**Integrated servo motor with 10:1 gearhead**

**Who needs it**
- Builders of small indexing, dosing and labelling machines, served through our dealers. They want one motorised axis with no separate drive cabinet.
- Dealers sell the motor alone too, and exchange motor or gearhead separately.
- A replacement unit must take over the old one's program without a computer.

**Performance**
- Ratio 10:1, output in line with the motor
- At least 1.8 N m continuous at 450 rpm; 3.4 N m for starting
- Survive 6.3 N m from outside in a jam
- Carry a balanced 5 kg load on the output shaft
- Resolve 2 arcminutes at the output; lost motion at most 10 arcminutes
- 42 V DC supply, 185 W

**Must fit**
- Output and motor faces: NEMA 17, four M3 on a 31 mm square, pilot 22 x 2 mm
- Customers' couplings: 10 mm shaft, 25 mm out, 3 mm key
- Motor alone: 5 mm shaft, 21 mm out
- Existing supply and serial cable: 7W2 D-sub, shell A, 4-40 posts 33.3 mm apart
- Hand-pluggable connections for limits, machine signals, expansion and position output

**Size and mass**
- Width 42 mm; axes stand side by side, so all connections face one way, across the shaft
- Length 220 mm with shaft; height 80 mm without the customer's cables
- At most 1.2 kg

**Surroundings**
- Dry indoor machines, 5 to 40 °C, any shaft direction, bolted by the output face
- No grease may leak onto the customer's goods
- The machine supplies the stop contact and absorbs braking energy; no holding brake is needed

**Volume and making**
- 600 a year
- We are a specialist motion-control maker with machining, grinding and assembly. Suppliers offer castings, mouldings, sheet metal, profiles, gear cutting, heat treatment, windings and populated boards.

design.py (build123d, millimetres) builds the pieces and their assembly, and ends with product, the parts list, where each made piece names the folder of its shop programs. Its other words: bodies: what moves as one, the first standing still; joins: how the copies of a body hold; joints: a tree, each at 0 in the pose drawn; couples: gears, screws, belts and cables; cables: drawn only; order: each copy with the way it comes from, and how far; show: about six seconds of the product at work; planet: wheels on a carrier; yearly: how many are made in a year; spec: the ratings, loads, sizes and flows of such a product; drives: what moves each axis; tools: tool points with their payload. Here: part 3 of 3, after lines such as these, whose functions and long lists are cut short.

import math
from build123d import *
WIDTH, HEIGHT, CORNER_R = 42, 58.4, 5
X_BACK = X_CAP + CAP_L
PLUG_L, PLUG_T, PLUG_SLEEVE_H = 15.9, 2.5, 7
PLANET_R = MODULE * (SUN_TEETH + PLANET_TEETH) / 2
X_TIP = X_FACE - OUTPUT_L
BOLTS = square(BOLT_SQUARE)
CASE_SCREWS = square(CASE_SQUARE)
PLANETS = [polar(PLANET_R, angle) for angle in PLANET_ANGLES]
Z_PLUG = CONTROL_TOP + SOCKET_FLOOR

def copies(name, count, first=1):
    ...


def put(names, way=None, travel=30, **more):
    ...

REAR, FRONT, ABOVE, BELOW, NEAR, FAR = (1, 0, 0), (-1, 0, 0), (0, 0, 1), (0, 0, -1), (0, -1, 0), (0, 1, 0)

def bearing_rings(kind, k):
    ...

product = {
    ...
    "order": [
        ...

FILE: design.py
        {"group": "carrier", "steps": [
            put("Carrier shaft-1"),
            *[step for k, (u, v) in enumerate(PLANETS, 1) for step in (put(f"@planet {k}", (0, -u / PLANET_R, v / PLANET_R), 22), put(f"Planet pin-{k}", REAR, 24))],
            put(bearing_rings("Carrier", 1), REAR, 10)]},
        {"group": "flange", "steps": [put("Output flange-1"), put(bearing_rings("Output", 1), REAR, 15), put("Bore circlip-1", REAR, 8)]},
        {"group": "gearhead", "steps": [
            # A dummy sun holds the planets in step. They enter the ring in sight, over its lead-in, before anything is pressed
            put("Ring housing-1"), put("@carrier", REAR, 75),
            put("@flange", FRONT, 45), put(copies("Flange screw", 4), FRONT, 12), put("Shaft circlip-1", FRONT, 35), put("Output seal-1", FRONT, 35), put("Key-1", ABOVE, 8),
            {"group": "adapter", "steps": [put("Adapter-1"), put("Input seal-1", FRONT, 16)]},      # the seal's mandrel stops on the floor of the bearing seat
            put("@adapter", REAR, 10),
            *[put(f"Case screw-{k}", path=[[10.3, 0, 0], [0, u, v]]) for k, (u, v) in enumerate(CASE_SCREWS, 1)]]},
        put("@gearhead", FRONT, 55),      # filled with grease; the output is turned a little until the pinion finds its mesh
        # A ball-end key reaches these over the corners of the housing, 12 degrees off their axes
        *[put(f"Motor screw-{k}", path=[[-10.3, 0, 0], [0, -u, v]]) for k, (u, v) in enumerate(BOLTS, 1)],
        put("Screw plug-1", BELOW, 8),
        {"group": "memory", "steps": [put("Memory plug-1"), put("Memory board-1", ABOVE, 8), put("Memory sleeve-1", ABOVE, 10)]},
        put("@memory", ABOVE, 15),
    ],
    "show": [
        {"light": True, "seconds": 0.5},
        {"move": {"output": 90}, "seconds": 1},
        {"move": {"output": -90}, "seconds": 1.5},
        {"move": {"output": 360}, "seconds": 2, "steady": True},
        {"move": {"output": 0}, "seconds": 1.5},
    ],
    "spec": {
        "size": [X_BACK - X_TIP, WIDTH, Z_PLUG + PLUG_L + PLUG_SLEEVE_H],
        "grams": 1000,
        "volts": 42, "watts": 185,
        "mates": [["Output flange-1", "NEMA 17"], ["Front bell-1", "NEMA 17"]],
        "loads": [{"joint": "output", "newton_metres": 6.3}],      # what the gearhead must bear from outside, in a jam or a blow; the motor drives it with 3.87 at most
    },
}
